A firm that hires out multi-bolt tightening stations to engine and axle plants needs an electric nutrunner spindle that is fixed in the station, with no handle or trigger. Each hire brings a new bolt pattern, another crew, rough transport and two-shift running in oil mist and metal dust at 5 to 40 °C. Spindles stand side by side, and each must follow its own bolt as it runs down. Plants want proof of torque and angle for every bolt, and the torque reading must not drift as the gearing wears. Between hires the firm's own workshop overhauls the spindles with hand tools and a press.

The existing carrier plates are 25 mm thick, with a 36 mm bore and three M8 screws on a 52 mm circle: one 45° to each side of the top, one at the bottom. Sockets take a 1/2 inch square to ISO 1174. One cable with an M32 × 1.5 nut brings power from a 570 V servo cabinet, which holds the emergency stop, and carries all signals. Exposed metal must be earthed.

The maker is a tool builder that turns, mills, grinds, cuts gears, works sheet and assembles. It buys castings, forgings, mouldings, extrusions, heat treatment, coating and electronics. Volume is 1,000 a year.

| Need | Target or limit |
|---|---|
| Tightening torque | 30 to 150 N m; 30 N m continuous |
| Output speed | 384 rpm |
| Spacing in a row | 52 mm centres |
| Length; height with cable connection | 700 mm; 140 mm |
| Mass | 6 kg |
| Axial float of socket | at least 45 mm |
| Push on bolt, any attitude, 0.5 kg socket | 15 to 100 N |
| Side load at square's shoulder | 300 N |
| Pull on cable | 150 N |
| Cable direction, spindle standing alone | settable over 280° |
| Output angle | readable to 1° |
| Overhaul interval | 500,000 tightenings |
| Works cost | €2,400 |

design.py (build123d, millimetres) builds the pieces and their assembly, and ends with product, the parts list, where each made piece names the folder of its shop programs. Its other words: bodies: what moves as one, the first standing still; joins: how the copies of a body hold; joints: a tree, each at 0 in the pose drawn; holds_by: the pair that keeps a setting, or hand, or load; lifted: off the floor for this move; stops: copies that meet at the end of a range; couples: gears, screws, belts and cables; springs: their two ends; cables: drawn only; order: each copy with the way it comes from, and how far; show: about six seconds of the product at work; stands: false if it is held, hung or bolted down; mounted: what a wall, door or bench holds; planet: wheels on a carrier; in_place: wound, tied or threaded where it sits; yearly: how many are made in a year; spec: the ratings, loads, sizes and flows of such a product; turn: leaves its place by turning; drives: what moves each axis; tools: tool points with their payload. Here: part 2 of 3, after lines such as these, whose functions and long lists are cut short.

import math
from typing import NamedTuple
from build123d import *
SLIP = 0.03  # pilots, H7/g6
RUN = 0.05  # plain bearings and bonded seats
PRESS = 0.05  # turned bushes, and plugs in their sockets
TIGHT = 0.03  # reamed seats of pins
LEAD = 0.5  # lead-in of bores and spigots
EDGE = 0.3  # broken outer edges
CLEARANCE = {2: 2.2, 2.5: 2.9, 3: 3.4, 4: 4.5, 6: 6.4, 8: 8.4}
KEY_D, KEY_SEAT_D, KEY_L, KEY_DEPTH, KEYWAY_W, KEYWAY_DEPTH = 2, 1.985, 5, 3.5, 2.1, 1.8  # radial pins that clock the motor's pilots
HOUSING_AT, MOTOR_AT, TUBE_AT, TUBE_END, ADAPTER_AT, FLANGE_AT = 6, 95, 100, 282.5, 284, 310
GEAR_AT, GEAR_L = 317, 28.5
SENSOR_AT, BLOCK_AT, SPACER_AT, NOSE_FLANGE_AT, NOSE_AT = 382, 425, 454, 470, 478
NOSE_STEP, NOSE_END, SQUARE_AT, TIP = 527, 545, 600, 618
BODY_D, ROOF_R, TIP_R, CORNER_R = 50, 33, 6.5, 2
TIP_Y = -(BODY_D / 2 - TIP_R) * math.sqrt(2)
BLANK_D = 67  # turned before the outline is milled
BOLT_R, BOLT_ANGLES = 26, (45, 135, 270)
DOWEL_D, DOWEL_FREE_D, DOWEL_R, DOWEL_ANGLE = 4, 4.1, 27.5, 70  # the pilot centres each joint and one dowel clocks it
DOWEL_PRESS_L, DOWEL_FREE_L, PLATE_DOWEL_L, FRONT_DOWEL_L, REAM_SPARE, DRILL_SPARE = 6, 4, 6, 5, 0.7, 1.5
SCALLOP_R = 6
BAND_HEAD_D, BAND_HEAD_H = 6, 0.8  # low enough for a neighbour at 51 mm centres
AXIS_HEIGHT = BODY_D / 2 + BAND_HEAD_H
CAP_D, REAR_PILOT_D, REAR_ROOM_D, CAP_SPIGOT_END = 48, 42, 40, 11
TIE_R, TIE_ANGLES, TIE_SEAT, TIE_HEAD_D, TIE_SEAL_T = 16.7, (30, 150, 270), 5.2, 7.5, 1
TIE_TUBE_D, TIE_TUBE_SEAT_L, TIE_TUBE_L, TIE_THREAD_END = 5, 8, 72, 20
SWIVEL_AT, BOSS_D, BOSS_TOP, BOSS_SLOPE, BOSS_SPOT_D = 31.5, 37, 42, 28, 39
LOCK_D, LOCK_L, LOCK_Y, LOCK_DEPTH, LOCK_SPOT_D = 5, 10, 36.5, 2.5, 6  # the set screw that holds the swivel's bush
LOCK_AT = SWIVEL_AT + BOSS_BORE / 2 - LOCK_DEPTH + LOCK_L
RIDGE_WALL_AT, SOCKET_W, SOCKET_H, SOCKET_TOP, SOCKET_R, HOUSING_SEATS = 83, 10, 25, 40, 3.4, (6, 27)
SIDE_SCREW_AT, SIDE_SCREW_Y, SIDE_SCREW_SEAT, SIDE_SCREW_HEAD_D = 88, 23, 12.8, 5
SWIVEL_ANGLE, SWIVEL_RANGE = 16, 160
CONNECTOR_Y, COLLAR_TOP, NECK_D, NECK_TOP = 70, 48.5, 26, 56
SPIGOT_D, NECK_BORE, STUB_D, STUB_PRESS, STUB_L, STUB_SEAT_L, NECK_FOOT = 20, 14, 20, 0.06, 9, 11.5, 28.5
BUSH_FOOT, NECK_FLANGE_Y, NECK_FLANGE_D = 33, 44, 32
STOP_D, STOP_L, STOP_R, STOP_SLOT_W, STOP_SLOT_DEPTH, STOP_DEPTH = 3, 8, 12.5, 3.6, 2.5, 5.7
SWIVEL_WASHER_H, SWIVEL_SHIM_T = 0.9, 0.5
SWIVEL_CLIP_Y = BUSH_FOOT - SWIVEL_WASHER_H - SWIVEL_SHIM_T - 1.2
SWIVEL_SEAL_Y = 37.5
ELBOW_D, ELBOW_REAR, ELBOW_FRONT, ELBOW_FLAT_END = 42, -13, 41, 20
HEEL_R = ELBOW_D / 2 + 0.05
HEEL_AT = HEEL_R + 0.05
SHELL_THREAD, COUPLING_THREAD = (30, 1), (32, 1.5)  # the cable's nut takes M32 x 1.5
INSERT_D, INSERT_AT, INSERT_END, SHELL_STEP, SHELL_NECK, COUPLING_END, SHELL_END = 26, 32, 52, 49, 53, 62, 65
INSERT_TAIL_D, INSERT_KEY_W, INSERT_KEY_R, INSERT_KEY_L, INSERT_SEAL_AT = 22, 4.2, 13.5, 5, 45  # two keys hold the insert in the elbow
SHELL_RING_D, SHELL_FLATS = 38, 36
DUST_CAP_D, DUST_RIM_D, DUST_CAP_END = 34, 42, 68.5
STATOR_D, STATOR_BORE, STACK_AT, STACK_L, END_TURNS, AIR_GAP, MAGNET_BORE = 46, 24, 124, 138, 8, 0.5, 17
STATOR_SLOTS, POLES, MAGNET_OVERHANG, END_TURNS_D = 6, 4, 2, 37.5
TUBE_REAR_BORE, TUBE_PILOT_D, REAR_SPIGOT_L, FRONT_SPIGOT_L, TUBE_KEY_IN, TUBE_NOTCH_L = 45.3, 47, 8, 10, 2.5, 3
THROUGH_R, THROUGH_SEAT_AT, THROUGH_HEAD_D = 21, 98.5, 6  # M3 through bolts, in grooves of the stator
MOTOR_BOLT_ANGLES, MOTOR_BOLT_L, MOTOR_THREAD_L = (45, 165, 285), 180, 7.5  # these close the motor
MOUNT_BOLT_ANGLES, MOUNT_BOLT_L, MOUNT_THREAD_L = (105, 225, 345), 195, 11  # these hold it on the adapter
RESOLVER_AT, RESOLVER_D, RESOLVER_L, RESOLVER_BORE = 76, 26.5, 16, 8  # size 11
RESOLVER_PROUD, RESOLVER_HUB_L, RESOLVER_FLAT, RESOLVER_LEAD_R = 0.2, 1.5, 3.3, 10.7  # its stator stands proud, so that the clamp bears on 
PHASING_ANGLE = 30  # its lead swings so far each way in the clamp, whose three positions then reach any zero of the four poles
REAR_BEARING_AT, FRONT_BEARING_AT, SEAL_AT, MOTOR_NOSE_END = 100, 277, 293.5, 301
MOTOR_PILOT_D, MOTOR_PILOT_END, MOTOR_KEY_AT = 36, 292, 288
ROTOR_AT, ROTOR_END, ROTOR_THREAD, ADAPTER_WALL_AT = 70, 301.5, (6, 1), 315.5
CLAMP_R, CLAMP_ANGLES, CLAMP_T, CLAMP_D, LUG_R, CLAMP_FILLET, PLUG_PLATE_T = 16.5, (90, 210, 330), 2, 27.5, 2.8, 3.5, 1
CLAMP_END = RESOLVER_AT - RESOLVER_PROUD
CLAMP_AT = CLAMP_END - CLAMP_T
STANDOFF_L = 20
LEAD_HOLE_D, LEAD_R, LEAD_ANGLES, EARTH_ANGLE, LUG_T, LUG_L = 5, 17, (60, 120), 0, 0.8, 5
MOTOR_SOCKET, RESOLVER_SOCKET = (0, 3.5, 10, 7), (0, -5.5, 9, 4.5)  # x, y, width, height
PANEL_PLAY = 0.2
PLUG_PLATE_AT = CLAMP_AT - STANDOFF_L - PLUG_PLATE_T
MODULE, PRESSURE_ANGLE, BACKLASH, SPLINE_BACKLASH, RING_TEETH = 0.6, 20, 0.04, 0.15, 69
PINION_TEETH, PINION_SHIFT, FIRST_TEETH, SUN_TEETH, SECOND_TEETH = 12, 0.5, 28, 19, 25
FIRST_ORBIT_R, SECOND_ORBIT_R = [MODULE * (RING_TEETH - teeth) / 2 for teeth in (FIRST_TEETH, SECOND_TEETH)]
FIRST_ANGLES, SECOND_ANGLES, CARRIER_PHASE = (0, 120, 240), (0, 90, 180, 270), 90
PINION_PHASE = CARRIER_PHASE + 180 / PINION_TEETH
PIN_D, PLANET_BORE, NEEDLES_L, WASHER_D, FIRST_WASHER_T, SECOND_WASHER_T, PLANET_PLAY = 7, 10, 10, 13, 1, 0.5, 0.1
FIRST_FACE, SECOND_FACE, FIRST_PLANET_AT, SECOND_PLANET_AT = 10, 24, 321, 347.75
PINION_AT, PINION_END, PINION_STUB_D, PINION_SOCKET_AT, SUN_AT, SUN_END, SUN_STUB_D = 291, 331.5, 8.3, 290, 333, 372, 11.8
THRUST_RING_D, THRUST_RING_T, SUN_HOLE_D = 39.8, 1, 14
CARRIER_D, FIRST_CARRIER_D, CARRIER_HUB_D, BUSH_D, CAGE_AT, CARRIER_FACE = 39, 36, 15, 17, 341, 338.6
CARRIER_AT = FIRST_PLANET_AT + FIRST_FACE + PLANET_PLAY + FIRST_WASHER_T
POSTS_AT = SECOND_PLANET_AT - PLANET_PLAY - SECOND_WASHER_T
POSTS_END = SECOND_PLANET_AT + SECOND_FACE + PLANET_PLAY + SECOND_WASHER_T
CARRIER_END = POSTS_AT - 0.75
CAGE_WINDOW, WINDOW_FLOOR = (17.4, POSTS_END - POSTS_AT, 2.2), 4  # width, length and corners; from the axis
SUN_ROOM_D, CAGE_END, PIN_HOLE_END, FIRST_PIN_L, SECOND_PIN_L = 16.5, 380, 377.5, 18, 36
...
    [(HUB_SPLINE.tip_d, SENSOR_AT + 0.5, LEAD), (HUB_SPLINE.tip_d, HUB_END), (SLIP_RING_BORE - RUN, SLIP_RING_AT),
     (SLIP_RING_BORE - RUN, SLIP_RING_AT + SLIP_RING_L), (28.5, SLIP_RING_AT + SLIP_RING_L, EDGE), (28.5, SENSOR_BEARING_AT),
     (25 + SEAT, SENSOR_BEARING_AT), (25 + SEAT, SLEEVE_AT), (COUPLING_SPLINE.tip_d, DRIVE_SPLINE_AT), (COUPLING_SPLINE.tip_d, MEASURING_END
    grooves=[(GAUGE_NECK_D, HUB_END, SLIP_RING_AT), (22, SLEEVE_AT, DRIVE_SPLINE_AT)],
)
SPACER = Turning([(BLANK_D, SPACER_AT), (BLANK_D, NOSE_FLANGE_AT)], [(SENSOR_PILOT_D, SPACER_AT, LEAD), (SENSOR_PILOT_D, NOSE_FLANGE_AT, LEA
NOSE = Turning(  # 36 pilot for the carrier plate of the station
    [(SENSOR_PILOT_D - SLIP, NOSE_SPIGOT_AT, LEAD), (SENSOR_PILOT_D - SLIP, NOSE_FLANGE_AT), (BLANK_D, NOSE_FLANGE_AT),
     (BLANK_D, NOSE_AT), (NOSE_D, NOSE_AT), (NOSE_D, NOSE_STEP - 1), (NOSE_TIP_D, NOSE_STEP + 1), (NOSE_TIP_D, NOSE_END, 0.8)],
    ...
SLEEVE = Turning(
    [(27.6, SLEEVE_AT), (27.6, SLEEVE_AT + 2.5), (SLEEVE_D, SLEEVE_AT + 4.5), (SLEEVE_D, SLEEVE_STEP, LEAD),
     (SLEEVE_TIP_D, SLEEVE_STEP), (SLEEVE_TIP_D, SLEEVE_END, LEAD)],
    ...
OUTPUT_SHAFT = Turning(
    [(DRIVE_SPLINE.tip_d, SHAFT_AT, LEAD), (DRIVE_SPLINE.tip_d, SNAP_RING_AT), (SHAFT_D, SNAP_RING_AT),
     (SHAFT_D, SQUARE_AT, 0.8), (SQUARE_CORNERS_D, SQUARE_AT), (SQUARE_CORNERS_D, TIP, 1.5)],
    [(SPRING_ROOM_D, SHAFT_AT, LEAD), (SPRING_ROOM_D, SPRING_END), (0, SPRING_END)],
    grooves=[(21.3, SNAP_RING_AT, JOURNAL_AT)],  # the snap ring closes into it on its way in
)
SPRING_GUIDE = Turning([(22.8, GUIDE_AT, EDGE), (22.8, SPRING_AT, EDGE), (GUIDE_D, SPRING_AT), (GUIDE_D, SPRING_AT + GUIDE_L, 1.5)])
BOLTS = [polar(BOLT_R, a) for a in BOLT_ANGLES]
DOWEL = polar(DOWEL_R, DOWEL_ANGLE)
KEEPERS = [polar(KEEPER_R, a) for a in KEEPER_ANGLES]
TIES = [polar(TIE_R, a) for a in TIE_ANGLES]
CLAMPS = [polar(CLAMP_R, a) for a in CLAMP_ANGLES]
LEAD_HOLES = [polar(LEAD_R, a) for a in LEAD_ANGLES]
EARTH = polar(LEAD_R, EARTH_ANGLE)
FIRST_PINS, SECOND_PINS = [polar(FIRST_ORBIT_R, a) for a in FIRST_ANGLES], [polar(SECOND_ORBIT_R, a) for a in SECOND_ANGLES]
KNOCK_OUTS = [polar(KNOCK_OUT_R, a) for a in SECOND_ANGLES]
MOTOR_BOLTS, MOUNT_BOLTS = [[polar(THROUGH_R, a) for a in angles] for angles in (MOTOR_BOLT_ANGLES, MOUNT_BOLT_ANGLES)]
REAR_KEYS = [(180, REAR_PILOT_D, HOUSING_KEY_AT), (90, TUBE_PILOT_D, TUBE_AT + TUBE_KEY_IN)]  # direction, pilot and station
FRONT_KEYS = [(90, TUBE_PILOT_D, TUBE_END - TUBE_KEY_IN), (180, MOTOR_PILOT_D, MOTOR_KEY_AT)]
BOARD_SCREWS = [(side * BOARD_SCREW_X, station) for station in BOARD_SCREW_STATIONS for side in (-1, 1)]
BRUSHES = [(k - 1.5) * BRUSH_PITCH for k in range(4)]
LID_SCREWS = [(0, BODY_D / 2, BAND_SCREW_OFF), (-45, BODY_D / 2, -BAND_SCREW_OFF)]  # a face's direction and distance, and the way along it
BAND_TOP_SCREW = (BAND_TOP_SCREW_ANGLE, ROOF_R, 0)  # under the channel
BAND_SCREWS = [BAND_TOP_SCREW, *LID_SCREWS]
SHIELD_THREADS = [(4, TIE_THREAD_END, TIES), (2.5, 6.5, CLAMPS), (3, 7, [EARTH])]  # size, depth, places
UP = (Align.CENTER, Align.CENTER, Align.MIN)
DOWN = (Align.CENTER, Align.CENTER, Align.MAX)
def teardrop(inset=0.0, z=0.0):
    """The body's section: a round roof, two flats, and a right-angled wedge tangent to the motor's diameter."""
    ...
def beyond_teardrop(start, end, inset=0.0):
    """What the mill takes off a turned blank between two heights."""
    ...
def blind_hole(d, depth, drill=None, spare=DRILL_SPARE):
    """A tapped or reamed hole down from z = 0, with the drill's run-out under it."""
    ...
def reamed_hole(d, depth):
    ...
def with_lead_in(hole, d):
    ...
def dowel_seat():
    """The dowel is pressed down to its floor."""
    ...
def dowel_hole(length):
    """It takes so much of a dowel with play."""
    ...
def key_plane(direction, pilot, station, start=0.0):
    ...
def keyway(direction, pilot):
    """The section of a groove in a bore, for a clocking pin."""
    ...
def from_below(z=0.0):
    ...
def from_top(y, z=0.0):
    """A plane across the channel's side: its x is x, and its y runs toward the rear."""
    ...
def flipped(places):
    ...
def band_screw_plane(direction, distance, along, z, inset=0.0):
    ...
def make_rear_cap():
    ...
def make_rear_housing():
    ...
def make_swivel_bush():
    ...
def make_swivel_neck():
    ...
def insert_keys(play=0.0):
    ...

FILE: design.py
def make_elbow():
    r, swivel, seat = ELBOW_D / 2, -ELBOW_REAR, NECK_TOP - CONNECTOR_Y
    with BuildPart() as elbow:
        revolve(half_section(ELBOW), Axis.Z)
        with BuildSketch(from_top(0)):
            with Locations((0, 1)):
                Rectangle(ELBOW_D + 2, r + 1, align=(Align.CENTER, Align.MAX))
            with Locations((0, -HEEL_AT)):
                Circle(HEEL_R, mode=Mode.SUBTRACT)
        extrude(amount=r + 1, both=True, mode=Mode.SUBTRACT)  # the heel is rounded, and meets the barrel in a mitre
        with BuildSketch(from_top(seat, swivel + ELBOW_FLAT_END)):
            Rectangle(ELBOW_D, ELBOW_D, align=(Align.CENTER, Align.MIN))  # the flat that sits on the neck
        extrude(amount=-r, mode=Mode.SUBTRACT)
        with Locations(Plane((0, seat, swivel), z_dir=(0, -1, 0))):
            CounterBoreHole(NECK_BORE / 2, STUB_D / 2, STUB_SEAT_L, depth=-seat)
            CounterSinkHole(STUB_D / 2, STUB_D / 2 + LEAD, counter_sink_angle=90, depth=1)
        extrude(insert_keys().moved(Pos(0, 0, swivel + INSERT_AT)), INSERT_KEY_L + LEAD, dir=(0, 0, -1), mode=Mode.SUBTRACT)
    return elbow.part


def make_connector_shell():
    with BuildPart() as shell:
        revolve(half_section(SHELL), Axis.Z)
        with PolarLocations(SHELL_FLATS / 2, 2, start_angle=90):
            Box(SHELL_RING_D, SHELL_RING_D, 4 * SHELL_END, align=(Align.MIN, Align.CENTER, Align.CENTER), mode=Mode.SUBTRACT)  # for a spanner
    return shell.part


# ================================================================ motor
def make_rear_shield():
    with BuildPart() as shield:
        revolve(half_section(REAR_SHIELD), Axis.Z)
        with Locations(*LEAD_HOLES):
            Hole(LEAD_HOLE_D / 2)
        for d, depth, places in SHIELD_THREADS:
            with Locations(from_below()), Locations(*flipped(places)):
                add(blind_hole(d, depth), mode=Mode.SUBTRACT)
        with Locations(from_below()):
            with Locations(*flipped(TIES)):
                Hole(TIE_TUBE_D / 2, depth=TIE_TUBE_SEAT_L)
            with Locations(*flipped(MOTOR_BOLTS + MOUNT_BOLTS)):
                CounterBoreHole(CLEARANCE[3] / 2, THROUGH_HEAD_D / 2, THROUGH_SEAT_AT - RESOLVER_AT)
        with Locations(*[key_plane(*key, RESOLVER_AT) for key in REAR_KEYS]):
            add(reamed_hole(KEY_SEAT_D, KEY_DEPTH), mode=Mode.SUBTRACT)
    return shield.part


def tube_notches():
    """For the shields' clocking pins; the channel covers them."""
    with BuildSketch(from_top(BODY_D / 2)) as notches:
        with Locations((0, 0), (0, TUBE_AT - TUBE_END)):
            SlotCenterToCenter(2 * TUBE_NOTCH_L, KEYWAY_W, rotation=90)
    return notches.sketch


def make_motor_tube():
    with BuildPart() as tube:
        revolve(half_section(MOTOR_TUBE), Axis.Z)
        extrude(tube_notches(), BODY_D - TUBE_PILOT_D, dir=(0, -1, 0), mode=Mode.SUBTRACT)
    return tube.part


def make_front_shield():
    with BuildPart() as shield:
        revolve(half_section(FRONT_SHIELD), Axis.Z)
        with Locations(from_below()), Locations(*flipped(MOTOR_BOLTS)):
            add(blind_hole(3, MOTOR_THREAD_L), mode=Mode.SUBTRACT)
        with Locations(*MOUNT_BOLTS):
            Hole(CLEARANCE[3] / 2)
        with Locations(*[key_plane(*key, FRONT_SHIELD_AT) for key in FRONT_KEYS]):
            add(reamed_hole(KEY_SEAT_D, KEY_DEPTH), mode=Mode.SUBTRACT)
    return shield.part


def make_rotor_shaft():
    with BuildPart() as shaft:
        revolve(half_section(ROTOR_SHAFT), Axis.Z)
        extrude(toothed(PINION_SOCKET, z=PINION_SOCKET_AT - ROTOR_AT), ROTOR_END - PINION_SOCKET_AT, dir=(0, 0, 1), mode=Mode.SUBTRACT)
        with Locations((RESOLVER_FLAT, 0, 0)):  # the flat that drives the resolver
            Box(RESOLVER_BORE, RESOLVER_BORE, RESOLVER_AT + RESOLVER_L - ROTOR_AT, align=(Align.MIN, Align.CENTER, Align.MIN), mode=Mode.SUBTRACT)
    return shaft.part


def clamp_outline():
    with BuildSketch() as outline:
        Circle(CLAMP_D / 2)
        with PolarLocations(CLAMP_R - 2.5, 3, start_angle=CLAMP_ANGLES[0]):
            SlotCenterToCenter(5, 2 * LUG_R)
        fillet(outline.vertices().filter_by(lambda v: abs(math.hypot(v.X, v.Y) - CLAMP_D / 2) < 0.01 and v.X < CLAMP_D / 2 - 0.01), CLAMP_FILLET)
    return outline.sketch


def lead_slot():
    with BuildSketch() as slot:
        with BuildLine(mode=Mode.PRIVATE) as arc:
            CenterArc((0, 0), RESOLVER_LEAD_R, 270 - PHASING_ANGLE, 2 * PHASING_ANGLE)
        SlotArc(arc.line.edge(), CLEARANCE[3])
    return slot.sketch


def make_resolver_clamp():
    with BuildPart() as clamp:
        revolve(half_section(RESOLVER_CLAMP), Axis.Z)
        extrude(clamp_outline(), CLAMP_END - RESOLVER_CLAMP.start, dir=(0, 0, 1), mode=Mode.INTERSECT)
        with Locations(*CLAMPS):
            Hole(CLEARANCE[2.5] / 2)
        extrude(lead_slot(), CLAMP_END - RESOLVER_CLAMP.start, dir=(0, 0, 1), mode=Mode.SUBTRACT)
    return clamp.part


def make_plug_plate():
    with BuildPart() as plate:
        with BuildSketch():
            RegularPolygon(CLAMP_R, 3, rotation=CLAMP_ANGLES[0])
            offset(amount=LUG_R)
            with Locations(*CLAMPS):
                Circle(CLEARANCE[2.5] / 2, mode=Mode.SUBTRACT)
            for x, y, w, h in (MOTOR_SOCKET, RESOLVER_SOCKET):
                with Locations((x, y)):
                    Rectangle(w + PANEL_PLAY, h + PANEL_PLAY, mode=Mode.SUBTRACT)
        extrude(amount=PLUG_PLATE_T)
    return plate.part


def make_motor_adapter():
    flange, face = FLANGE_AT - ADAPTER_AT, GEAR_AT - ADAPTER_AT
    with BuildPart() as adapter:
        revolve(half_section(ADAPTER), Axis.Z)
        add(beyond_teardrop(flange, face), mode=Mode.SUBTRACT)
        with BuildSketch():
            for angle in BOLT_ANGLES:
                with Locations(polar(BOLT_R + SCALLOP_R / 2, angle)):
                    SlotCenterToCenter(SCALLOP_R, 2 * SCALLOP_R, rotation=angle)  # room for the screws' heads
        extrude(amount=flange, mode=Mode.SUBTRACT)
        with Locations(*BOLTS):
            Hole(CLEARANCE[6] / 2)
        with Locations((*DOWEL, face)):
            add(dowel_hole(DOWEL_FREE_L), mode=Mode.SUBTRACT)
        with Locations(from_below()), Locations(*flipped(MOUNT_BOLTS)):
            add(blind_hole(3, MOUNT_THREAD_L), mode=Mode.SUBTRACT)
        extrude(keyway(*FRONT_KEYS[1][:2]), MOTOR_KEY_AT - ADAPTER_AT + KEY_D, dir=(0, 0, 1), mode=Mode.SUBTRACT)
        with Locations(from_top(BODY_D / 2, CHANNEL_SCREWS[0] - ADAPTER_AT)):
            CounterBoreHole(2, CHANNEL_SEAT_D / 2, BODY_D / 2 - CHANNEL_SEATS[0], depth=10)
    return adapter.part


# ================================================================ gearing
def make_ring_gear():
    with BuildPart() as ring:
        revolve(half_section(RING_GEAR), Axis.Z)
        add(beyond_teardrop(0, GEAR_L), mode=Mode.SUBTRACT)
        with Locations(*BOLTS):
            Hole(CLEARANCE[6] / 2)
        with Locations((*DOWEL, GEAR_L)):
            add(dowel_hole(PLATE_DOWEL_L), mode=Mode.SUBTRACT)
        with Locations(from_below()), Locations(*flipped([DOWEL])):
            add(dowel_seat(), mode=Mode.SUBTRACT)
        extrude(toothed(RING, CARRIER_PHASE), GEAR_L, dir=(0, 0, 1), mode=Mode.SUBTRACT)
    return ring.part


def make_centring_ring():
    with BuildPart() as ring:
        revolve(half_section(CENTRING_RING), Axis.Z)
    return ring.part


def make_thrust_ring():
    with BuildPart() as ring:
        with BuildSketch():
            Circle(THRUST_RING_D / 2)
            Circle(SUN_HOLE_D / 2, mode=Mode.SUBTRACT)
        extrude(amount=THRUST_RING_T)
    return ring.part


def make_gear(blank, teeth):
    with BuildPart() as gear:
        revolve(half_section(blank), Axis.Z)
        extrude(tooth_gaps(teeth), blank.end - blank.start, dir=(0, 0, 1), mode=Mode.SUBTRACT)
    return gear.part


def make_motor_pinion():
    return make_gear(PINION_BLANK, PINION)


def make_sun():
    return make_gear(SUN_BLANK, SUN)


def make_first_planet():
    return make_gear(FIRST_PLANET, FIRST_GEAR)


def make_second_planet():
    return make_gear(SECOND_PLANET, SECOND_GEAR)


def make_first_carrier():
    with BuildPart() as carrier:
        revolve(half_section(FIRST_CARRIER), Axis.Z)
        with Locations(from_below()), Locations(*flipped(FIRST_PINS)):
            CounterSinkHole((PIN_D - TIGHT) / 2, (PIN_D - TIGHT) / 2 + EDGE, counter_sink_angle=90)
        extrude(toothed(SUN_SOCKET), CARRIER_END - CARRIER_AT, dir=(0, 0, 1), mode=Mode.SUBTRACT)
    return carrier.part


def make_carrier_bush():
    with BuildPart() as bush:
        revolve(half_section(CARRIER_BUSH), Axis.Z)
    return bush.part


def window_plane(angle):
    return Plane((*polar(WINDOW_FLOOR, angle), (POSTS_AT + POSTS_END) / 2 - CAGE_AT), x_dir=(*polar(1, angle + 90), 0), z_dir=(*polar(1, angle), 0))


def make_output_carrier():
    with BuildPart() as carrier:
        revolve(half_section(OUTPUT_CARRIER), Axis.Z)
        with Locations(from_below()):
            CounterBoreHole(SUN_ROOM_D / 2, BUSH_D / 2, CAGE_SEAT_L, depth=POSTS_END - CAGE_AT)
            CounterSinkHole(BUSH_D / 2, BUSH_D / 2 + LEAD, counter_sink_angle=90, depth=1)
            with Locations(*flipped(SECOND_PINS)):
                add(with_lead_in(reamed_hole(PIN_D - TIGHT, PIN_HOLE_END - CAGE_AT), PIN_D - TIGHT), mode=Mode.SUBTRACT)
        with Locations(*KNOCK_OUTS):
            Hole(KNOCK_OUT_D / 2)
        for angle in SECOND_ANGLES:
            with BuildSketch(window_plane(angle)):
                RectangleRounded(*CAGE_WINDOW)  # the planets' windows leave four posts between two cheeks
            extrude(amount=CARRIER_D / 2, mode=Mode.SUBTRACT)
        extrude(toothed(HUB_SOCKET, z=SENSOR_AT - CAGE_AT), HUB_END - SENSOR_AT, dir=(0, 0, 1), mode=Mode.SUBTRACT)
    return carrier.part


def make_bearing_plate():
    with BuildPart() as plate:
        revolve(half_section(BEARING_PLATE), Axis.Z)
        add(beyond_teardrop(PLATE_SPIGOT_L, SENSOR_AT - BEARING_PLATE.start), mode=Mode.SUBTRACT)
        with Locations(*BOLTS):
            Hole(CLEARANCE[6] / 2)
        with Locations(from_below(PLATE_SPIGOT_L)), Locations(*flipped([DOWEL])):
            CounterSinkHole((DOWEL_D - TIGHT) / 2, (DOWEL_D - TIGHT) / 2 + EDGE, counter_sink_angle=90)
        with Locations(from_top(ROOF_R, CHANNEL_SCREWS[1] - BEARING_PLATE.start)):
            add(blind_hole(4, CHANNEL_THREAD_L), mode=Mode.SUBTRACT)
            Hole(CHANNEL_SEAT_D / 2, depth=ROOF_R - CHANNEL_SEATS[1])
    return plate.part

# ================================================================ transducer
def make_transducer_body():
    block, length = BLOCK_AT - SENSOR_AT, SPACER_AT - SENSOR_AT
    with BuildPart() as body:
        revolve(half_section(SENSOR_BODY), Axis.Z)
        add(beyond_teardrop(block, length), mode=Mode.SUBTRACT)
        with BuildSketch():
            Circle(BLANK_D)
            add(teardrop(BAND_SEAT), mode=Mode.SUBTRACT)  # the band's seat
        extrude(amount=block, mode=Mode.SUBTRACT)
        with Locations(*BOLTS):
            Hole(3, depth=WAIST_AT - SENSOR_AT + 1)
        with Locations(from_below()), Locations(*flipped([DOWEL])):
            add(dowel_hole(PLATE_DOWEL_L), mode=Mode.SUBTRACT)
        with Locations(Plane.XY.offset(length)), Locations(*BOLTS):
            add(blind_hole(8, FRONT_THREAD_L, spare=FRONT_THREAD_SPARE), mode=Mode.SUBTRACT)
        with Locations(Plane.XY.offset(length)), Locations(*KEEPERS):
            add(blind_hole(3, KEEPER_THREAD_L), mode=Mode.SUBTRACT)
        with Locations((*DOWEL, length)):
            add(dowel_hole(FRONT_DOWEL_L), mode=Mode.SUBTRACT)
        with BuildSketch(from_top(BOARD_FLAT_Y, (BOARD_FLAT_AT + BOARD_FLAT_END) / 2 - SENSOR_AT)):
            Rectangle(WAIST_D, BOARD_FLAT_END - BOARD_FLAT_AT)  # the board's seat
        extrude(amount=5, mode=Mode.SUBTRACT)
        with BuildSketch(from_top(BOARD_FLAT_Y, BRUSH_AT - SENSOR_AT)):
            RectangleRounded(*BRUSH_WINDOW)
        extrude(amount=-8, mode=Mode.SUBTRACT)
        with Locations(*[from_top(BOARD_FLAT_Y, station - SENSOR_AT) * Pos(x, 0) for x, station in BOARD_SCREWS]):
            Hole(1, depth=8)
        with Locations(*[band_screw_plane(*screw, BAND_SCREW_AT - SENSOR_AT) for screw in BAND_SCREWS]):
            Hole(1.5, depth=BAND_SEAT + 5)
    return body.part


def band_sections():
    """The wall, parted under the channel and beside the tip: the band, which hooks round the tip, and its lid."""
    with BuildSketch() as wall:
        add(teardrop())
        add(teardrop(BAND_WALL), mode=Mode.SUBTRACT)
        for y, radius, angle in ((0, ROOF_R, 90), (TIP_Y, TIP_R, BAND_SEAM_ANGLE)):
            with Locations((0, y)), PolarLocations(radius, 1, start_angle=angle):
                Rectangle(4 * BAND_WALL, BAND_SEAM, mode=Mode.SUBTRACT)
    return wall.faces().sort_by(Axis.X)


def make_band_half(section, screws):
    with BuildPart() as half:
        extrude(section, BLOCK_AT - BAND_GAP - SENSOR_AT, dir=(0, 0, 1))
        with Locations(from_top(ROOF_R, GROMMET_AT - SENSOR_AT)):
            Hole(GROMMET_HOLE_D / 2, depth=3)  # under the channel
        with Locations(*[band_screw_plane(*screw, BAND_SCREW_AT - SENSOR_AT) for screw in screws]):
            Hole(CLEARANCE[3] / 2, depth=3)
    return half.part


def make_band():
    return make_band_half(band_sections()[0], [BAND_TOP_SCREW])


def make_band_lid():
    return make_band_half(band_sections()[1], LID_SCREWS)


def make_measuring_shaft():
    start = MEASURING_SHAFT.start
    with BuildPart() as shaft:
        revolve(half_section(MEASURING_SHAFT), Axis.Z)
        fillet(shaft.edges().filter_by(GeomType.CIRCLE).filter_by(lambda e: abs(e.radius - GAUGE_NECK_D / 2) < 0.01), GAUGE_FILLET)
        extrude(tooth_gaps(HUB_SPLINE), HUB_END + GAUGE_FILLET - start, dir=(0, 0, 1), mode=Mode.SUBTRACT)
        extrude(tooth_gaps(COUPLING_SPLINE, DRIVE_SPLINE_AT - start), MEASURING_END - DRIVE_SPLINE_AT, dir=(0, 0, 1), mode=Mode.SUBTRACT)
    return shaft.part


def make_signal_board():
    with BuildPart() as board:
        with BuildSketch():
            RectangleRounded(BOARD_W, BOARD_L, BOARD_CORNER_R)
            with Locations(*[(x, BOARD_MID - station) for x, station in BOARD_SCREWS]):
                Circle(CLEARANCE[2] / 2, mode=Mode.SUBTRACT)
            with Locations(*[(0, BOARD_MID - BRUSH_AT + y) for y in BRUSHES]):
                Circle(0.5, mode=Mode.SUBTRACT)
        extrude(amount=BOARD_T)
    return board.part


# ================================================================ nose and output
def make_spacer_plate():
    with BuildPart() as spacer:
        revolve(half_section(SPACER), Axis.Z)
        add(beyond_teardrop(0, NOSE_FLANGE_AT - SPACER_AT), mode=Mode.SUBTRACT)
        with Locations(*BOLTS):
            Hole(CLEARANCE[8] / 2)
        with Locations(*KEEPERS):
            Hole(CLEARANCE[3] / 2)
        with Locations((*DOWEL, NOSE_FLANGE_AT - SPACER_AT)):
            CounterSinkHole((DOWEL_D - TIGHT) / 2, (DOWEL_D - TIGHT) / 2 + EDGE, counter_sink_angle=90)
    return spacer.part


def make_nose():
    with BuildPart() as nose:
        revolve(half_section(NOSE), Axis.Z)
        add(beyond_teardrop(NOSE_FLANGE_AT - NOSE.start, NOSE_AT - NOSE.start), mode=Mode.SUBTRACT)
        with Locations(*BOLTS):
            Hole(CLEARANCE[8] / 2)
        with Locations(Plane.XY.offset(NOSE_AT - NOSE.start)), Locations(*KEEPERS):
            CounterBoreHole(CLEARANCE[3] / 2, KEEPER_HEAD_D / 2, KEEPER_SEAT)  # the heads stay below the carrier plate
        with Locations(from_below(NOSE_FLANGE_AT - NOSE.start)), Locations(*flipped([DOWEL])):
            add(dowel_hole(FRONT_DOWEL_L), mode=Mode.SUBTRACT)
    return nose.part


def make_drive_sleeve():
    with BuildPart() as sleeve:
        revolve(half_section(SLEEVE), Axis.Z)
        extrude(toothed(DRIVE_SOCKET), SLEEVE_END - SLEEVE_AT, dir=(0, 0, 1), mode=Mode.SUBTRACT)
    return sleeve.part


def make_output_shaft():
    with BuildPart() as shaft:
        revolve(half_section(OUTPUT_SHAFT), Axis.Z)
        shoulder = shaft.edges().filter_by(GeomType.CIRCLE).filter_by_position(Axis.Z, SQUARE_AT - SHAFT_AT - 0.01, SQUARE_AT - SHAFT_AT + 0.01)
        fillet(shoulder.sort_by(SortBy.RADIUS)[0], SHOULDER_R)
        extrude(tooth_gaps(DRIVE_SPLINE), SHAFT_SPLINE_L, dir=(0, 0, 1), mode=Mode.SUBTRACT)
        for plane in (Plane.XZ, Plane.YZ):
            with BuildSketch(plane):
                with Locations(*[(side * (SQUARE + SHAFT_D) / 2, TIP - SQUARE_L - RUN_OUT_R - SHAFT_AT) for side in (-1, 1)]):
                    RectangleRounded(SHAFT_D, 2 * SQUARE_L, RUN_OUT_R, align=(Align.CENTER, Align.MIN))  # each flat runs out in a radius
            extrude(amount=SHAFT_D, both=True, mode=Mode.SUBTRACT)
        with Locations(Plane.YZ), Locations((0, TIP - PIN_HOLE_FROM_TIP - SHAFT_AT)):
            Hole(PIN_HOLE_D / 2)  # for the socket's pin
    return shaft.part


def make_spring_guide():
    with BuildPart() as guide:
        revolve(half_section(SPRING_GUIDE), Axis.Z)
    return guide.part


def make_output_spring():
    return make_ring(SPRING_D - 2 * SPRING_WIRE, SPRING_D, SPRING_END - SPRING_AT)


# ================================================================ cable channel
def channel_section():
    with BuildSketch() as section:
        for width, top, radius, mode in ((CHANNEL_W, CHANNEL_TOP, CHANNEL_R, Mode.ADD),
                                         (CHANNEL_INSIDE, CHANNEL_TOP - CHANNEL_WALL, CHANNEL_R - CHANNEL_WALL, Mode.SUBTRACT)):
            with Locations((0, top / 2)):
                RectangleRounded(width, top, radius, mode=mode)
        Rectangle(2 * CHANNEL_W, 2 * CHANNEL_FOOT, mode=Mode.SUBTRACT)
    return section.sketch


def make_channel():
    with BuildPart() as channel:
        extrude(channel_section(), BLOCK_AT - CHANNEL_AT, dir=(0, 0, 1))
        with Locations((0, CHANNEL_STEP, CHANNEL_STEP_AT - CHANNEL_AT)):
            Box(BODY_D, BODY_D, TIP, align=(Align.CENTER, Align.MAX, Align.MIN), mode=Mode.SUBTRACT)  # the legs are cut back over the gearing
        with Locations((0, CHANNEL_TOP - CHANNEL_NOTCH_DEPTH, 0)):
            Box(BODY_D, BODY_D, CHANNEL_NOTCH_END - CHANNEL_AT, align=(Align.CENTER, Align.MIN, Align.MIN), mode=Mode.SUBTRACT)  # for the plug's latch
        with Locations(*[from_top(CHANNEL_TOP, station - CHANNEL_AT) for station in CHANNEL_SCREWS]):
            Hole(CLEARANCE[4] / 2, depth=3)
    return channel.part


def make_channel_end():
    with BuildPart() as end:
        with BuildSketch():
            RectangleRounded(CHANNEL_INSIDE - 0.3, CHANNEL_TOP - CHANNEL_WALL - ROOF_R - 0.5, CHANNEL_R - CHANNEL_WALL, align=(Align.CENTER, Align.MAX))
        extrude(amount=CHANNEL_END_T)
    return end.part


# ================================================================ bought parts
CAP_HEADS = {2: (3.8, 1.5), 2.5: (4.5, 2), 3: (5.5, 2.5), 4: (7, 3), 6: (10, 5), 8: (13, 6)}  # ISO 4762: head, key
BEARINGS = {"6900": (10, 13.8, 22, 6), "6002": (15, 20.4, 32, 9), "6805": (25, 28.8, 37, 7)}  # bore, inner ring, outside, width


def make_ring(bore, d, length):
    with BuildPart() as ring:
        Cylinder(d / 2, length, align=UP)
        Cylinder(bore / 2, length, align=UP, mode=Mode.SUBTRACT)
    return ring.part


def make_cap_screw(d, length):
    head, key = CAP_HEADS[d]
    with BuildPart() as screw:
        Cylinder(head / 2, d, align=UP)
        Cylinder(d / 2, length, align=DOWN)
        ends = screw.edges().filter_by(GeomType.CIRCLE).sort_by(Axis.Z)
        chamfer([ends[0], ends[-1]], d / 10)
        with BuildSketch(Plane.XY.offset(d)):
            RegularPolygon(key / 2, 6, major_radius=False)
        extrude(amount=-0.55 * d, mode=Mode.SUBTRACT)
    return screw.part


def make_band_screw():
    with BuildPart() as screw:  # M3 x 4
        Cylinder(BAND_HEAD_D / 2, BAND_HEAD_H, align=UP)
        Cylinder(1.5, 4, align=DOWN)
        ends = screw.edges().filter_by(GeomType.CIRCLE).sort_by(Axis.Z)
        fillet(ends[-1], 0.6)
        chamfer(screw.edges().filter_by(GeomType.CIRCLE).sort_by(Axis.Z)[0], 0.35)
        with BuildSketch(Plane.XY.offset(BAND_HEAD_H)):
            RegularPolygon(1, 6, major_radius=False)
        extrude(amount=-1.5, mode=Mode.SUBTRACT)
    return screw.part


def make_swivel_screw():
    with BuildPart() as screw:  # ISO 4026
        Cylinder(LOCK_D / 2, LOCK_L, align=DOWN)
        chamfer(screw.edges().filter_by(GeomType.CIRCLE).sort_by(Axis.Z)[0], 0.6)
        with BuildSketch():
            RegularPolygon(LOCK_D / 4, 6, major_radius=False)
        extrude(amount=-3, mode=Mode.SUBTRACT)
    return screw.part


def make_resolver_nut():
    with BuildPart() as nut:  # ISO 4035 M6
        with BuildSketch():
            RegularPolygon(5, 6, major_radius=False)
        extrude(amount=3)
        Hole(3)
    return nut.part


def make_resolver_rotor():
    with BuildPart() as rotor:
        Cylinder(7.7, RESOLVER_L, align=UP)
        Cylinder(5.5, RESOLVER_HUB_L, align=DOWN)
        with BuildSketch():
            Circle(RESOLVER_BORE / 2)
            with Locations((RESOLVER_FLAT + SLIP / 2, 0)):
                Rectangle(RESOLVER_BORE, RESOLVER_BORE, align=(Align.MIN, Align.CENTER), mode=Mode.SUBTRACT)
        extrude(amount=RESOLVER_L, both=True, mode=Mode.SUBTRACT)
    return rotor.part


def make_standoff():
    with BuildPart() as standoff:
        with BuildSketch():
            RegularPolygon(2.25, 6, major_radius=False)
        extrude(amount=STANDOFF_L)
        Cylinder(1.25, 6, align=DOWN)
        with Locations((0, 0, STANDOFF_L)):
            Hole(1.25, depth=7)
    return standoff.part


def make_dowel(d, length):
    with BuildPart() as pin:  # ISO 8734
        Cylinder(d / 2, length, align=UP)
        chamfer(pin.edges().filter_by(GeomType.CIRCLE), d / 15)
    return pin.part


def make_bearing_inner(size):
    bore, shoulder, _, width = BEARINGS[size]
    with BuildPart() as ring:
        add(make_ring(bore, shoulder, width))
        chamfer(ring.edges().filter_by(GeomType.CIRCLE).group_by(SortBy.RADIUS)[0], 0.2)
    return ring.part


def make_bearing_outer(size):
    _, shoulder, outside, width = BEARINGS[size]
    with BuildPart() as ring:
        add(make_ring(shoulder + 0.5, outside, width))
        chamfer(ring.edges().filter_by(GeomType.CIRCLE).group_by(SortBy.RADIUS)[-1], EDGE)
    return ring.part


def make_needle_cup(bore, d, length, needle, wall):
    with BuildPart() as cup:
        Cylinder(d / 2, length)
        fillet(cup.edges().filter_by(GeomType.CIRCLE), 0.8 * wall)
        Cylinder(d / 2 - wall, length - 2 * wall, mode=Mode.SUBTRACT)
        Cylinder(bore / 2 + 0.2 * needle, length, mode=Mode.SUBTRACT)  # the lips keep the cage in
    return Pos(0, 0, length / 2) * cup.part


def make_needles(bore, length, needle, wall, count):
    middle, room = (bore + needle) / 2, length - 2 * wall
    with BuildPart() as needles:
        Cylinder(middle + 0.25 * needle, room - 0.2)  # the cage
        Cylinder(middle - 0.2 * needle, room, mode=Mode.SUBTRACT)
        with PolarLocations(middle, count):
            Cylinder(needle / 2 - 0.01, room - 0.4 * needle - 0.6)
    return Pos(0, 0, length / 2) * needles.part


def make_bore_circlip(groove, t, lug, back, hole, gap):
    outer = groove / 2  # DIN 472
    reach, across = outer - lug + hole, gap / 2 + hole
    turn = math.asin(across / reach)
    with BuildPart() as ring:
        with BuildSketch():
            Circle(outer + back)
            with Locations((0, -0.2 * back)):
                Circle(outer - 0.8 * back, mode=Mode.SUBTRACT)
            with Locations(Rot(0, 0, math.degrees(turn)) * Pos(-gap / 4, -outer)):
                Rectangle(2 * hole + gap / 2, 2 * lug)
            mirror(about=Plane.YZ)
            Circle(outer, mode=Mode.INTERSECT)
            Rectangle(gap, 2 * outer, align=(Align.CENTER, Align.MAX), mode=Mode.SUBTRACT)
            with Locations(*[(side * across, -reach * math.cos(turn)) for side in (-1, 1)]):
                Circle(hole / 2, mode=Mode.SUBTRACT)
        extrude(amount=t)
    return ring.part


def make_shaft_circlip(groove, t, lug, back, hole, gap):
    inner, across = groove / 2, gap / 2 + hole  # DIN 471
    down = math.sqrt((inner + lug - hole) ** 2 - across**2)
    with BuildPart() as ring:
        with BuildSketch():
            with Locations((0, 0.2 * back)):
                Circle(inner + 0.8 * back)
            with Locations((-across, -0.6 * inner), (across, -0.6 * inner)):
                Rectangle(2 * hole, inner + lug, align=(Align.CENTER, Align.MAX))
            Circle(inner + lug, mode=Mode.INTERSECT)
            Circle(inner, mode=Mode.SUBTRACT)
            Rectangle(gap, inner + 2 * lug, align=(Align.CENTER, Align.MAX), mode=Mode.SUBTRACT)
            with Locations((-across, -down), (across, -down)):
                Circle(hole / 2, mode=Mode.SUBTRACT)
        extrude(amount=t)
    return ring.part


def make_split_ring(bore, d, length, gap):
    with BuildPart() as ring:
        add(make_ring(bore, d, length))
        with Locations((0, -d / 2, 0)):
            Box(gap, d, 3 * length, mode=Mode.SUBTRACT)
    return ring.part


def make_wave_washer(bore, d, t, high):
    wave = (high - t) / 2
    rims = [Edge.make_spline([(*polar(r, a), wave + wave * math.cos(math.radians(3 * a))) for a in range(0, 360, 10)], periodic=True) for r in (bore / 2, d / 2)]
    with BuildPart() as washer:
        extrude(Face.make_surface_from_curves(*rims), amount=t, dir=(0, 0, 1))
    return washer.part


def make_o_ring(bore, cord):
    with BuildPart() as ring:
        Torus((bore + cord) / 2, cord / 2)
    return ring.part


def make_shaft_seal():
    r, h, w = 7.5, 5.5, 7  # 15 x 26 x 7, its lip toward the gearing
    case = [(0.93, 0), (1, 0.1), (1, 0.9), (0.93, 1), (0.76, 1), (0.72, 0.95), (0.72, 0.28)]
    lip = [(0.3, 0.28), (0.25, 0.42), (0.3, 0.56), (0.3, 0.76), (0.36, 0.8), (0.36, 0.88), (0.3, 0.95), (0.23, 0.95), (0, 0.72), (0.205, 0.28), (0.22, 0)]
    with BuildPart() as seal:
        with BuildSketch(Plane.XZ):
            with BuildLine():
                Polyline(*[(r + a * h, b * w) for a, b in case], *[(r + a * w, b * w) for a, b in lip], close=True)
            make_face()
        revolve(axis=Axis.Z)
    return seal.part


def make_stator_stack():
    with BuildPart() as stack:
        add(make_ring(STATOR_BORE, STATOR_D, STACK_L))
        with PolarLocations(STATOR_BORE / 2, STATOR_SLOTS, start_angle=MOTOR_BOLT_ANGLES[0] + 180 / STATOR_SLOTS):
            Box(3, 2, STACK_L, align=UP, mode=Mode.SUBTRACT)  # slot mouths
        with BuildSketch(), PolarLocations(THROUGH_R + 2, STATOR_SLOTS, start_angle=MOTOR_BOLT_ANGLES[0]):
            SlotCenterToCenter(4, CLEARANCE[3])  # a groove behind each tooth: the through bolts key the stack
        extrude(amount=STACK_L, mode=Mode.SUBTRACT)
    return stack.part


def make_stator_windings():
    with BuildPart() as windings:  # the end turns alone: the copper in the slots counts with the stack
        with Locations((0, 0, -END_TURNS), (0, 0, STACK_L)):
            add(make_ring(STATOR_BORE + 1.5, END_TURNS_D, END_TURNS))
        ends = windings.edges().filter_by(GeomType.CIRCLE).group_by(Axis.Z)
        chamfer(ends[0] + ends[-1], 1.5)
    return windings.part


def make_magnet_rotor():
    d, length = STATOR_BORE - 2 * AIR_GAP, STACK_L + 2 * MAGNET_OVERHANG
    with BuildPart() as rotor:
        add(make_ring(MAGNET_BORE, d, length))
        with PolarLocations(d / 2, POLES):
            Box(3, 1, length, align=UP, mode=Mode.SUBTRACT)  # between the magnets
    return rotor.part


def make_cable_sleeve():
    bore, d, length = NECK_BORE - 1.6, NECK_BORE - 0.1, SWIVEL_NECK.end - NECK_FOOT + 1.2
    with BuildPart() as sleeve:  # it lines the neck, where the leads twist
        add(make_ring(bore, d, length))
        add(make_ring(bore, d + 3, 1))
        with Locations((0, 0, length)):
            Cone(d / 2 + 0.7, d / 2 - 0.2, 2, align=UP)  # barb
            Hole(bore / 2)
            with PolarLocations(d / 2, 4):
                Box(d / 2, 2, 24, mode=Mode.SUBTRACT)  # slits
    return sleeve.part


def make_band_seal():
    with BuildPart() as seal:  # wound on both seats, it shuts the waist behind the band's seams
        with BuildSketch():
            add(teardrop(BAND_WALL))
            add(teardrop(BAND_SEAT), mode=Mode.SUBTRACT)
        extrude(amount=BLOCK_AT - SENSOR_AT)
        with Locations(from_top(ROOF_R, GROMMET_AT - SENSOR_AT)):
            Hole(GROMMET_HOLE_D / 2, depth=3)
        with Locations(*[band_screw_plane(*screw, BAND_SCREW_AT - SENSOR_AT) for screw in BAND_SCREWS]):
            Hole(CLEARANCE[3] / 2, depth=3)
    return seal.part


def make_grommet():
    with BuildPart() as grommet:
        with Locations((0, 0, 0.75), (0, 0, -BAND_SEAT - 0.75)):
            Cylinder(4.5, 1.5)
        fillet(grommet.edges().filter_by(GeomType.CIRCLE), 0.6)
        Cylinder(GROMMET_HOLE_D / 2, BAND_SEAT, align=DOWN)
        Hole(1.4)  # tight on the lead
    return grommet.part


def make_earth_lug():
    with BuildPart() as lug:
        with BuildSketch():
            Circle(2.75)
            Rectangle(3, 5, align=(Align.CENTER, Align.MAX))
            Circle(1.6, mode=Mode.SUBTRACT)
        extrude(amount=LUG_T)
        with Locations((0, -4.9, 0)):
            Cylinder(1.7, LUG_L, align=UP)  # the crimped barrel, bent up
    return lug.part


def make_panel_socket(w, h):
    catch = PLUG_PLATE_T + 0.1
    with BuildPart() as socket:
        Box(w + 2, h + 1.6, 1, align=DOWN)
        Box(w, h, 6, align=UP)
        with BuildSketch(Plane.XZ):
            Polygon((w / 2 + 0.6, catch), (w / 2, 5), (-w / 2, 5), (-w / 2 - 0.6, catch), align=None)  # barbs
        extrude(amount=1.5, both=True)
        with Locations((0, 0, -1)):
            Box(w - 2, h - 2, 5, align=UP, mode=Mode.SUBTRACT)
            with Locations((w / 2 - 1, h / 2 - 1)):
                Box(2, 1.6, 5, align=UP)  # key
    return socket.part


def make_lead_plug(w, h):
    with BuildPart() as plug:
        Box(w - 2 + PRESS, h - 2 + PRESS, 5, align=UP)
        with Locations((w / 2 - 1, h / 2 - 1)):
            Box(2, 1.6, 5, align=UP, mode=Mode.SUBTRACT)  # keyway
        Box(w, h, 6, align=DOWN)
    return plug.part


INSERT_PINS = [(2, [polar(4, 45 + 90 * k) for k in range(4)]), (1, [polar(8.8, 360 * k / 14) for k in range(14)])]  # power and signal contacts


def make_connector_insert():
    with BuildPart() as insert:
        Cylinder(INSERT_D / 2 - 0.05, INSERT_END - INSERT_AT, align=UP)
        with Locations((0, 0, INSERT_SEAL_AT - INSERT_AT - 1)):
            add(make_ring(23.6, INSERT_D, 2), mode=Mode.SUBTRACT)  # O-ring 23 x 1.5
        Cylinder(INSERT_TAIL_D / 2 - 0.1, INSERT_KEY_L, align=DOWN)
        extrude(insert_keys(0.1), INSERT_KEY_L, dir=(0, 0, -1))
        with Locations((0, 0, INSERT_END - INSERT_AT)):
            add(make_ring(22.4, 24.3, SHELL_END - INSERT_END - 0.5))
            with Locations((0, 10.8)):
                Box(2, 1.4, 10, align=UP)  # key
            for d, places in INSERT_PINS:
                with Locations(*places):
                    Cylinder(d / 2, 9, align=UP)
    return insert.part


def make_dust_cap():
    bore, length = COUPLING_THREAD[0] - 0.08, DUST_CAP_END - SHELL_NECK - 0.5
    floor = SHELL_END - SHELL_NECK - 0.5
    with BuildPart() as cap:
        with BuildSketch(Plane.XZ) as section:
            Polygon((0, length), (0, floor + 2), (bore / 2 - 2, floor + 2), (bore / 2 - 2, floor), (bore / 2, floor), (bore / 2, 0),
                    (DUST_CAP_D / 2, 0), (DUST_CAP_D / 2, floor), (DUST_RIM_D / 2, floor),
                    (DUST_RIM_D / 2, floor + 1.5), (DUST_CAP_D / 2, floor + 2.6), (DUST_CAP_D / 2 - 0.8, length), align=None)
            fillet(section.vertices().group_by(Axis.X)[-1], 0.6)
        revolve(axis=Axis.Z)
    return cap.part


SIGNAL_Y, INNER_PLUG = 33, (8, 5)  # the middle of the transducer lead's plugs, and the inner one's width and height


def make_signal_socket():
    with BuildPart() as socket:
        with BuildSketch() as face:
            with Locations((0, SOCKET_TOP - 0.1)):
                Rectangle(SOCKET_W - 0.05, SOCKET_TOP - 0.2 - REAR_PILOT_D / 2, align=(Align.CENTER, Align.MAX))
            fillet(face.vertices().group_by(Axis.Y)[-1], SOCKET_R)
        extrude(amount=MOTOR_AT - RIDGE_WALL_AT)
        with BuildSketch(Plane.XY.offset(MOTOR_AT - RIDGE_WALL_AT)), Locations((0, SIGNAL_Y)):
            Trapezoid(10, 6, 80, rotation=90)
        extrude(amount=-6, mode=Mode.SUBTRACT)
        w, h = INNER_PLUG
        with BuildSketch(), Locations((0, SIGNAL_Y)):
            Rectangle(w - 2, h - 2)
            with Locations((w / 2 - 1, h / 2 - 1)):
                Rectangle(2, 1.6, mode=Mode.SUBTRACT)  # key
        extrude(amount=5, mode=Mode.SUBTRACT)
        with Locations(Plane.YZ), Locations((SIDE_SCREW_Y, SIDE_SCREW_AT - RIDGE_WALL_AT)):
            Hole(1.25)
    return socket.part


def make_signal_plug():
    length, top = CHANNEL_NOTCH_END - MOTOR_AT - 1, CHANNEL_TOP - CHANNEL_NOTCH_DEPTH
    with BuildPart() as plug:
        with BuildSketch(), Locations((0, SIGNAL_Y)):
            Trapezoid(10 + PRESS, 6 + PRESS, 80, rotation=90)
        extrude(amount=-6)
        with BuildSketch(), Locations((0, top - 0.2)):
            RectangleRounded(CHANNEL_INSIDE - 1, top - BODY_D / 2 - 0.7, 1, align=(Align.CENTER, Align.MAX))
        extrude(amount=length)
        for z, long in ((2, 2.5), (7, 8)):
            with Locations((0, top, z)):
                Box(7, 3, long, align=UP)  # latch
    return plug.part


def make_gauge():
    with BuildPart() as gauge:  # a pair of grids at 45 degrees
        add(make_ring(GAUGE_NECK_D + RUN, GAUGE_NECK_D + 0.8, 7))
        Box(GAUGE_NECK_D, 6.5, 7, align=(Align.MIN, Align.CENTER, Align.MIN), mode=Mode.INTERSECT)
    return gauge.part


def make_slip_rings():
    with BuildPart() as barrel:
        add(make_ring(SLIP_RING_BORE, SLIP_RING_D - 1, SLIP_RING_L))
        with Locations(*[(0, 0, SLIP_RING_L / 2 + z - 0.9) for z in BRUSHES]):
            add(make_ring(SLIP_RING_BORE, SLIP_RING_D, 1.8))
    return barrel.part


def make_brush_block():
    reach = BOARD_Y - SLIP_RING_D / 2
    with BuildPart() as block:  # it hangs under the board by its pins
        with BuildSketch():
            RectangleRounded(BRUSH_WINDOW[0] - 1, BRUSH_WINDOW[1] - 1, 2)
        extrude(amount=2 - reach)
        with Locations(*[(side * BRUSH_X, y) for y in BRUSHES for side in (-1, 1)]):
            Box(2, 1.4, BOARD_Y - math.sqrt((SLIP_RING_D / 2) ** 2 - (BRUSH_X - 1) ** 2), align=DOWN)  # two on each ring
        with Locations(*[(0, y) for y in BRUSHES]):
            Cylinder(0.45, BOARD_T + 1, align=UP)
    return block.part


BOARD_SOCKET_H = 2.9
BOARD_PLUG_Y = BOARD_Y + BOARD_T + BOARD_SOCKET_H / 2


def make_board_socket():
    with BuildPart() as socket:  # JST SH, 6 ways, side entry
        Box(8, BOARD_SOCKET_H, 4.25, align=DOWN)
        Box(7, 1.9, 3, align=DOWN, mode=Mode.SUBTRACT)
    return socket.part


def make_board_plug():
    with BuildPart() as plug:
        Box(7 + PRESS, 1.9 + PRESS, 3, align=DOWN)
        Box(8, 2.8, BOARD_PLUG_L, align=UP)
    return plug.part


# ================================================================ places
def at(station, turn=0, x=0, y=0):
    """On the long axis or beside it, z forward."""
    return Pos(0, 0, AXIS_HEIGHT) * Rot(0, 90, 0) * Pos(x, y, station) * Rot(0, 0, turn)


def facing_rear(station, x=0, y=0):
    return at(station, 0, x, y) * Rot(0, 180, 0)


def on_top(station, y, x=0):
    return at(0) * from_top(y, station).location * Pos(x, 0)


def on_swivel(y):
    return Pos(SWIVEL_AT, y, AXIS_HEIGHT) * Rot(0, 90 - SWIVEL_ANGLE, 0) * Rot(-90, 0, 0)


def in_elbow(along):
    return Pos(SWIVEL_AT, CONNECTOR_Y, AXIS_HEIGHT) * Rot(0, 90 - SWIVEL_ANGLE, 0) * Pos(0, 0, along)


def on_first_pins(station):
    """Each planet is turned as if it had rolled round the ring to its pin."""
    return [at(station, CARRIER_PHASE + a) * Pos(FIRST_ORBIT_R, 0) * Rot(0, 0, -a * RING_TEETH / FIRST_TEETH) for a in FIRST_ANGLES]


def on_second_pins(station):
    return [at(station, CARRIER_PHASE + a) * Pos(SECOND_ORBIT_R, 0) * Rot(0, 0, -a * RING_TEETH / SECOND_TEETH) for a in SECOND_ANGLES]


def point(place, x=0, y=0, z=0):
    return [round(v, 3) for v in (place * Pos(x, y, z)).position]


CAGE_L, NEEDLE_SPACER_L = NEEDLES_L - 0.3, SECOND_FACE - 2 * NEEDLES_L
PLANET_NEEDLES = [*on_first_pins(FIRST_PLANET_AT + 0.15), *on_second_pins(SECOND_PLANET_AT + 0.15),
                  *on_second_pins(SECOND_PLANET_AT + SECOND_FACE - NEEDLES_L + 0.15)]
FIRST_WASHERS = [*on_first_pins(FIRST_PLANET_AT - PLANET_PLAY - FIRST_WASHER_T), *on_first_pins(CARRIER_AT - FIRST_WASHER_T)]
PLANET_WASHERS = [*on_second_pins(POSTS_AT), *on_second_pins(POSTS_END - SECOND_WASHER_T)]
KEY_PLACES = [at(0) * key_plane(*key).location * Pos(0, 0, -KEY_DEPTH) for key in REAR_KEYS + FRONT_KEYS]
BEARINGS_6805_AT = (SENSOR_AT, SENSOR_BEARING_AT, SENSOR_BEARING_AT + 7)

if __name__ == "__main__":
    ring_gear, first_planet, second_planet = make_ring_gear(), make_first_planet(), make_second_planet()
    planet_needles, needle_spacer = make_needles(PIN_D, CAGE_L, (PLANET_BORE - PIN_D) / 2, 0, 11), make_ring(PIN_D + 0.1, PLANET_BORE - 0.5, NEEDLE_SPACER_L)
    first_washer, planet_washer = make_ring(PIN_D + 0.06, WASHER_D, FIRST_WASHER_T), make_ring(PIN_D + 0.06, WASHER_D, SECOND_WASHER_T)
    first_pin, second_pin, clocking_pin = make_dowel(PIN_D, FIRST_PIN_L), make_dowel(PIN_D, SECOND_PIN_L), make_dowel(KEY_D, KEY_L)

    short_dowel, tie_tube = make_dowel(DOWEL_D, DOWEL_PRESS_L + DOWEL_FREE_L), make_ring(4.3, TIE_TUBE_D + PRESS, TIE_TUBE_L)
    motor_bolt, mounting_bolt = make_cap_screw(3, MOTOR_BOLT_L), make_cap_screw(3, MOUNT_BOLT_L)
    inner_6805, outer_6805 = make_bearing_inner("6805"), make_bearing_outer("6805")
    tie_screw, tie_seal, stack_screw, nose_screw = make_cap_screw(4, 90), make_ring(4.1, 7, TIE_SEAL_T), make_cap_screw(6, 80), make_cap_screw(8, 40)
    lead_liner = make_ring(4.3, LEAD_HOLE_D + PRESS, REAR_SHIELD_END - RESOLVER_AT + 1)
    side_screw, plate_screw, board_screw, band_screw = make_cap_screw(2.5, 12), make_cap_screw(2.5, 6), make_cap_screw(2, 8), make_band_screw()
    standoff, board_spacer, gauge = make_standoff(), make_ring(2.2, 4, BOARD_SPACER_L), make_gauge()
    keeper_screw = make_cap_screw(3, 30)
    assembly = Compound(children=[
        at(SENSOR_AT) * make_transducer_body(),  # Transducer body
        at(0) * make_rear_cap(),  # Rear cap
        at(sum(REAR_CAP.grooves[0][1:]) / 2) * make_o_ring(39, 1.5),  # Cap seal
        *[facing_rear(TIE_SEAT, *p) * tie_seal for p in TIES],  # Tie seal
        *[facing_rear(TIE_SEAT - TIE_SEAL_T, *p) * tie_screw for p in TIES],  # Tie screw
        at(HOUSING_AT) * make_rear_housing(),  # Rear housing
        on_top(SWIVEL_AT, BUSH_FOOT) * make_swivel_bush(),  # Swivel bush
        at(LOCK_AT, 0, 0, LOCK_Y) * make_swivel_screw(),  # Swivel screw
        on_top(SWIVEL_AT - STOP_R, NECK_FLANGE_Y - STOP_DEPTH) * make_dowel(STOP_D, STOP_L),  # Stop pin
        on_swivel(NECK_FOOT) * make_swivel_neck(),  # Swivel neck
        on_swivel(SWIVEL_SEAL_Y) * make_o_ring(17, 1.5),  # Swivel seal
        on_swivel(BUSH_FOOT - SWIVEL_WASHER_H) * make_wave_washer(20.3, 28, 0.5, SWIVEL_WASHER_H),  # Swivel wave washer
        on_swivel(SWIVEL_CLIP_Y + 1.2) * make_ring(20.06, 28, SWIVEL_SHIM_T),  # Swivel shim
        on_swivel(SWIVEL_CLIP_Y) * make_shaft_circlip(19, 1.2, 4, 2.6, 2, 3.6),  # Swivel circlip
        on_swivel(NECK_FOOT - 1) * make_cable_sleeve(),  # Cable sleeve
        in_elbow(ELBOW_REAR) * make_elbow(),  # Elbow
        in_elbow(SHELL.start) * make_connector_shell(),  # Connector shell
        in_elbow(INSERT_SEAL_AT) * make_o_ring(23, 1.5),  # Insert seal
        in_elbow(INSERT_AT) * make_connector_insert(),  # Connector insert
        in_elbow(SHELL_NECK + 0.5) * make_dust_cap(),  # Dust cap
        at(RIDGE_WALL_AT) * make_signal_socket(),  # Signal socket
        at(RIDGE_WALL_AT, 0, 0, SIGNAL_Y) * make_lead_plug(*INNER_PLUG),  # Inner signal plug
        *[at(SIDE_SCREW_AT, 0, side * SIDE_SCREW_SEAT, SIDE_SCREW_Y) * Rot(0, 90 * side, 0) * side_screw for side in (-1, 1)],  # Socket screw
        at(MOTOR_AT) * make_signal_plug(),  # Signal plug
        at(RESOLVER_AT) * make_rear_shield(),  # Rear shield
        *[at(RESOLVER_AT - 0.5, 0, *p) * lead_liner for p in LEAD_HOLES],  # Lead liner
        *[at(RESOLVER_AT + TIE_TUBE_SEAT_L - TIE_TUBE_L, 0, *p) * tie_tube for p in TIES],  # Tie tube
        *[place * clocking_pin for place in KEY_PLACES],  # Clocking pin
        *[facing_rear(THROUGH_SEAT_AT, *p) * motor_bolt for p in MOTOR_BOLTS],  # Motor bolt
        *[facing_rear(THROUGH_SEAT_AT, *p) * mounting_bolt for p in MOUNT_BOLTS],  # Mounting bolt
        at(TUBE_AT) * make_motor_tube(),  # Motor tube
        at(FRONT_SHIELD.start) * make_front_shield(),  # Front shield
        at(STACK_AT) * make_stator_stack(),  # Stator stack
        at(STACK_AT) * make_stator_windings(),  # Stator windings
        at(STACK_AT - MAGNET_OVERHANG) * make_magnet_rotor(),  # Magnet rotor
        at(ROTOR_AT, PINION_PHASE) * make_rotor_shaft(),  # Rotor shaft
        at(REAR_BEARING_AT) * make_bearing_inner("6900"),  # Rear bearing inner
        at(REAR_BEARING_AT) * make_bearing_outer("6900"),  # Rear bearing outer
        at(REAR_BEARING_AT - 1.4) * make_wave_washer(17.8, 21.7, 0.25, 1.4),  # Bearing wave washer
        at(FRONT_BEARING_AT) * make_bearing_inner("6002"),  # Front bearing inner
        at(FRONT_BEARING_AT) * make_bearing_outer("6002"),  # Front bearing outer
        at(FRONT_BEARING_AT - 1.2) * make_bore_circlip(33.7, 1.2, 5.4, 3.2, 2.5, 6.6),  # Shield circlip
        at(FRONT_BEARING_AT + 9) * make_shaft_circlip(14.3, 1, 3.6, 2.2, 1.7, 3.3),  # Rotor circlip
        at(SEAL_AT) * make_shaft_seal(),  # Shaft seal
        at(CLAMP_END) * make_ring(16, RESOLVER_D - SLIP, RESOLVER_L),  # Resolver stator
        at(RESOLVER_AT, PINION_PHASE) * make_resolver_rotor(),  # Resolver rotor
        facing_rear(RESOLVER_AT - RESOLVER_HUB_L) * make_resolver_nut(),  # Resolver nut
        at(RESOLVER_CLAMP.start) * make_resolver_clamp(),  # Resolver clamp
        *[facing_rear(CLAMP_AT, *p) * standoff for p in CLAMPS],  # Standoff
        at(PLUG_PLATE_AT) * make_plug_plate(),  # Plug plate
        *[facing_rear(PLUG_PLATE_AT, *p) * plate_screw for p in CLAMPS],  # Plate screw
        at(PLUG_PLATE_AT, 0, *MOTOR_SOCKET[:2]) * make_panel_socket(*MOTOR_SOCKET[2:]),  # Motor socket
        at(PLUG_PLATE_AT - 1, 0, *MOTOR_SOCKET[:2]) * make_lead_plug(*MOTOR_SOCKET[2:]),  # Motor plug
        at(PLUG_PLATE_AT, 0, *RESOLVER_SOCKET[:2]) * make_panel_socket(*RESOLVER_SOCKET[2:]),  # Resolver socket
        at(PLUG_PLATE_AT - 1, 0, *RESOLVER_SOCKET[:2]) * make_lead_plug(*RESOLVER_SOCKET[2:]),  # Resolver plug
        facing_rear(RESOLVER_AT, *EARTH) * Rot(0, 0, 180) * make_earth_lug(),  # Earth lug
        facing_rear(RESOLVER_AT - LUG_T, *EARTH) * make_split_ring(3.1, 5.6, 1, 0.3),  # Earth washer
        facing_rear(RESOLVER_AT - LUG_T - 1, *EARTH) * make_cap_screw(3, 8),  # Earth screw
        at(ADAPTER_AT) * make_motor_adapter(),  # Motor adapter
        *[facing_rear(FLANGE_AT, *p) * stack_screw for p in BOLTS],  # Stack screw
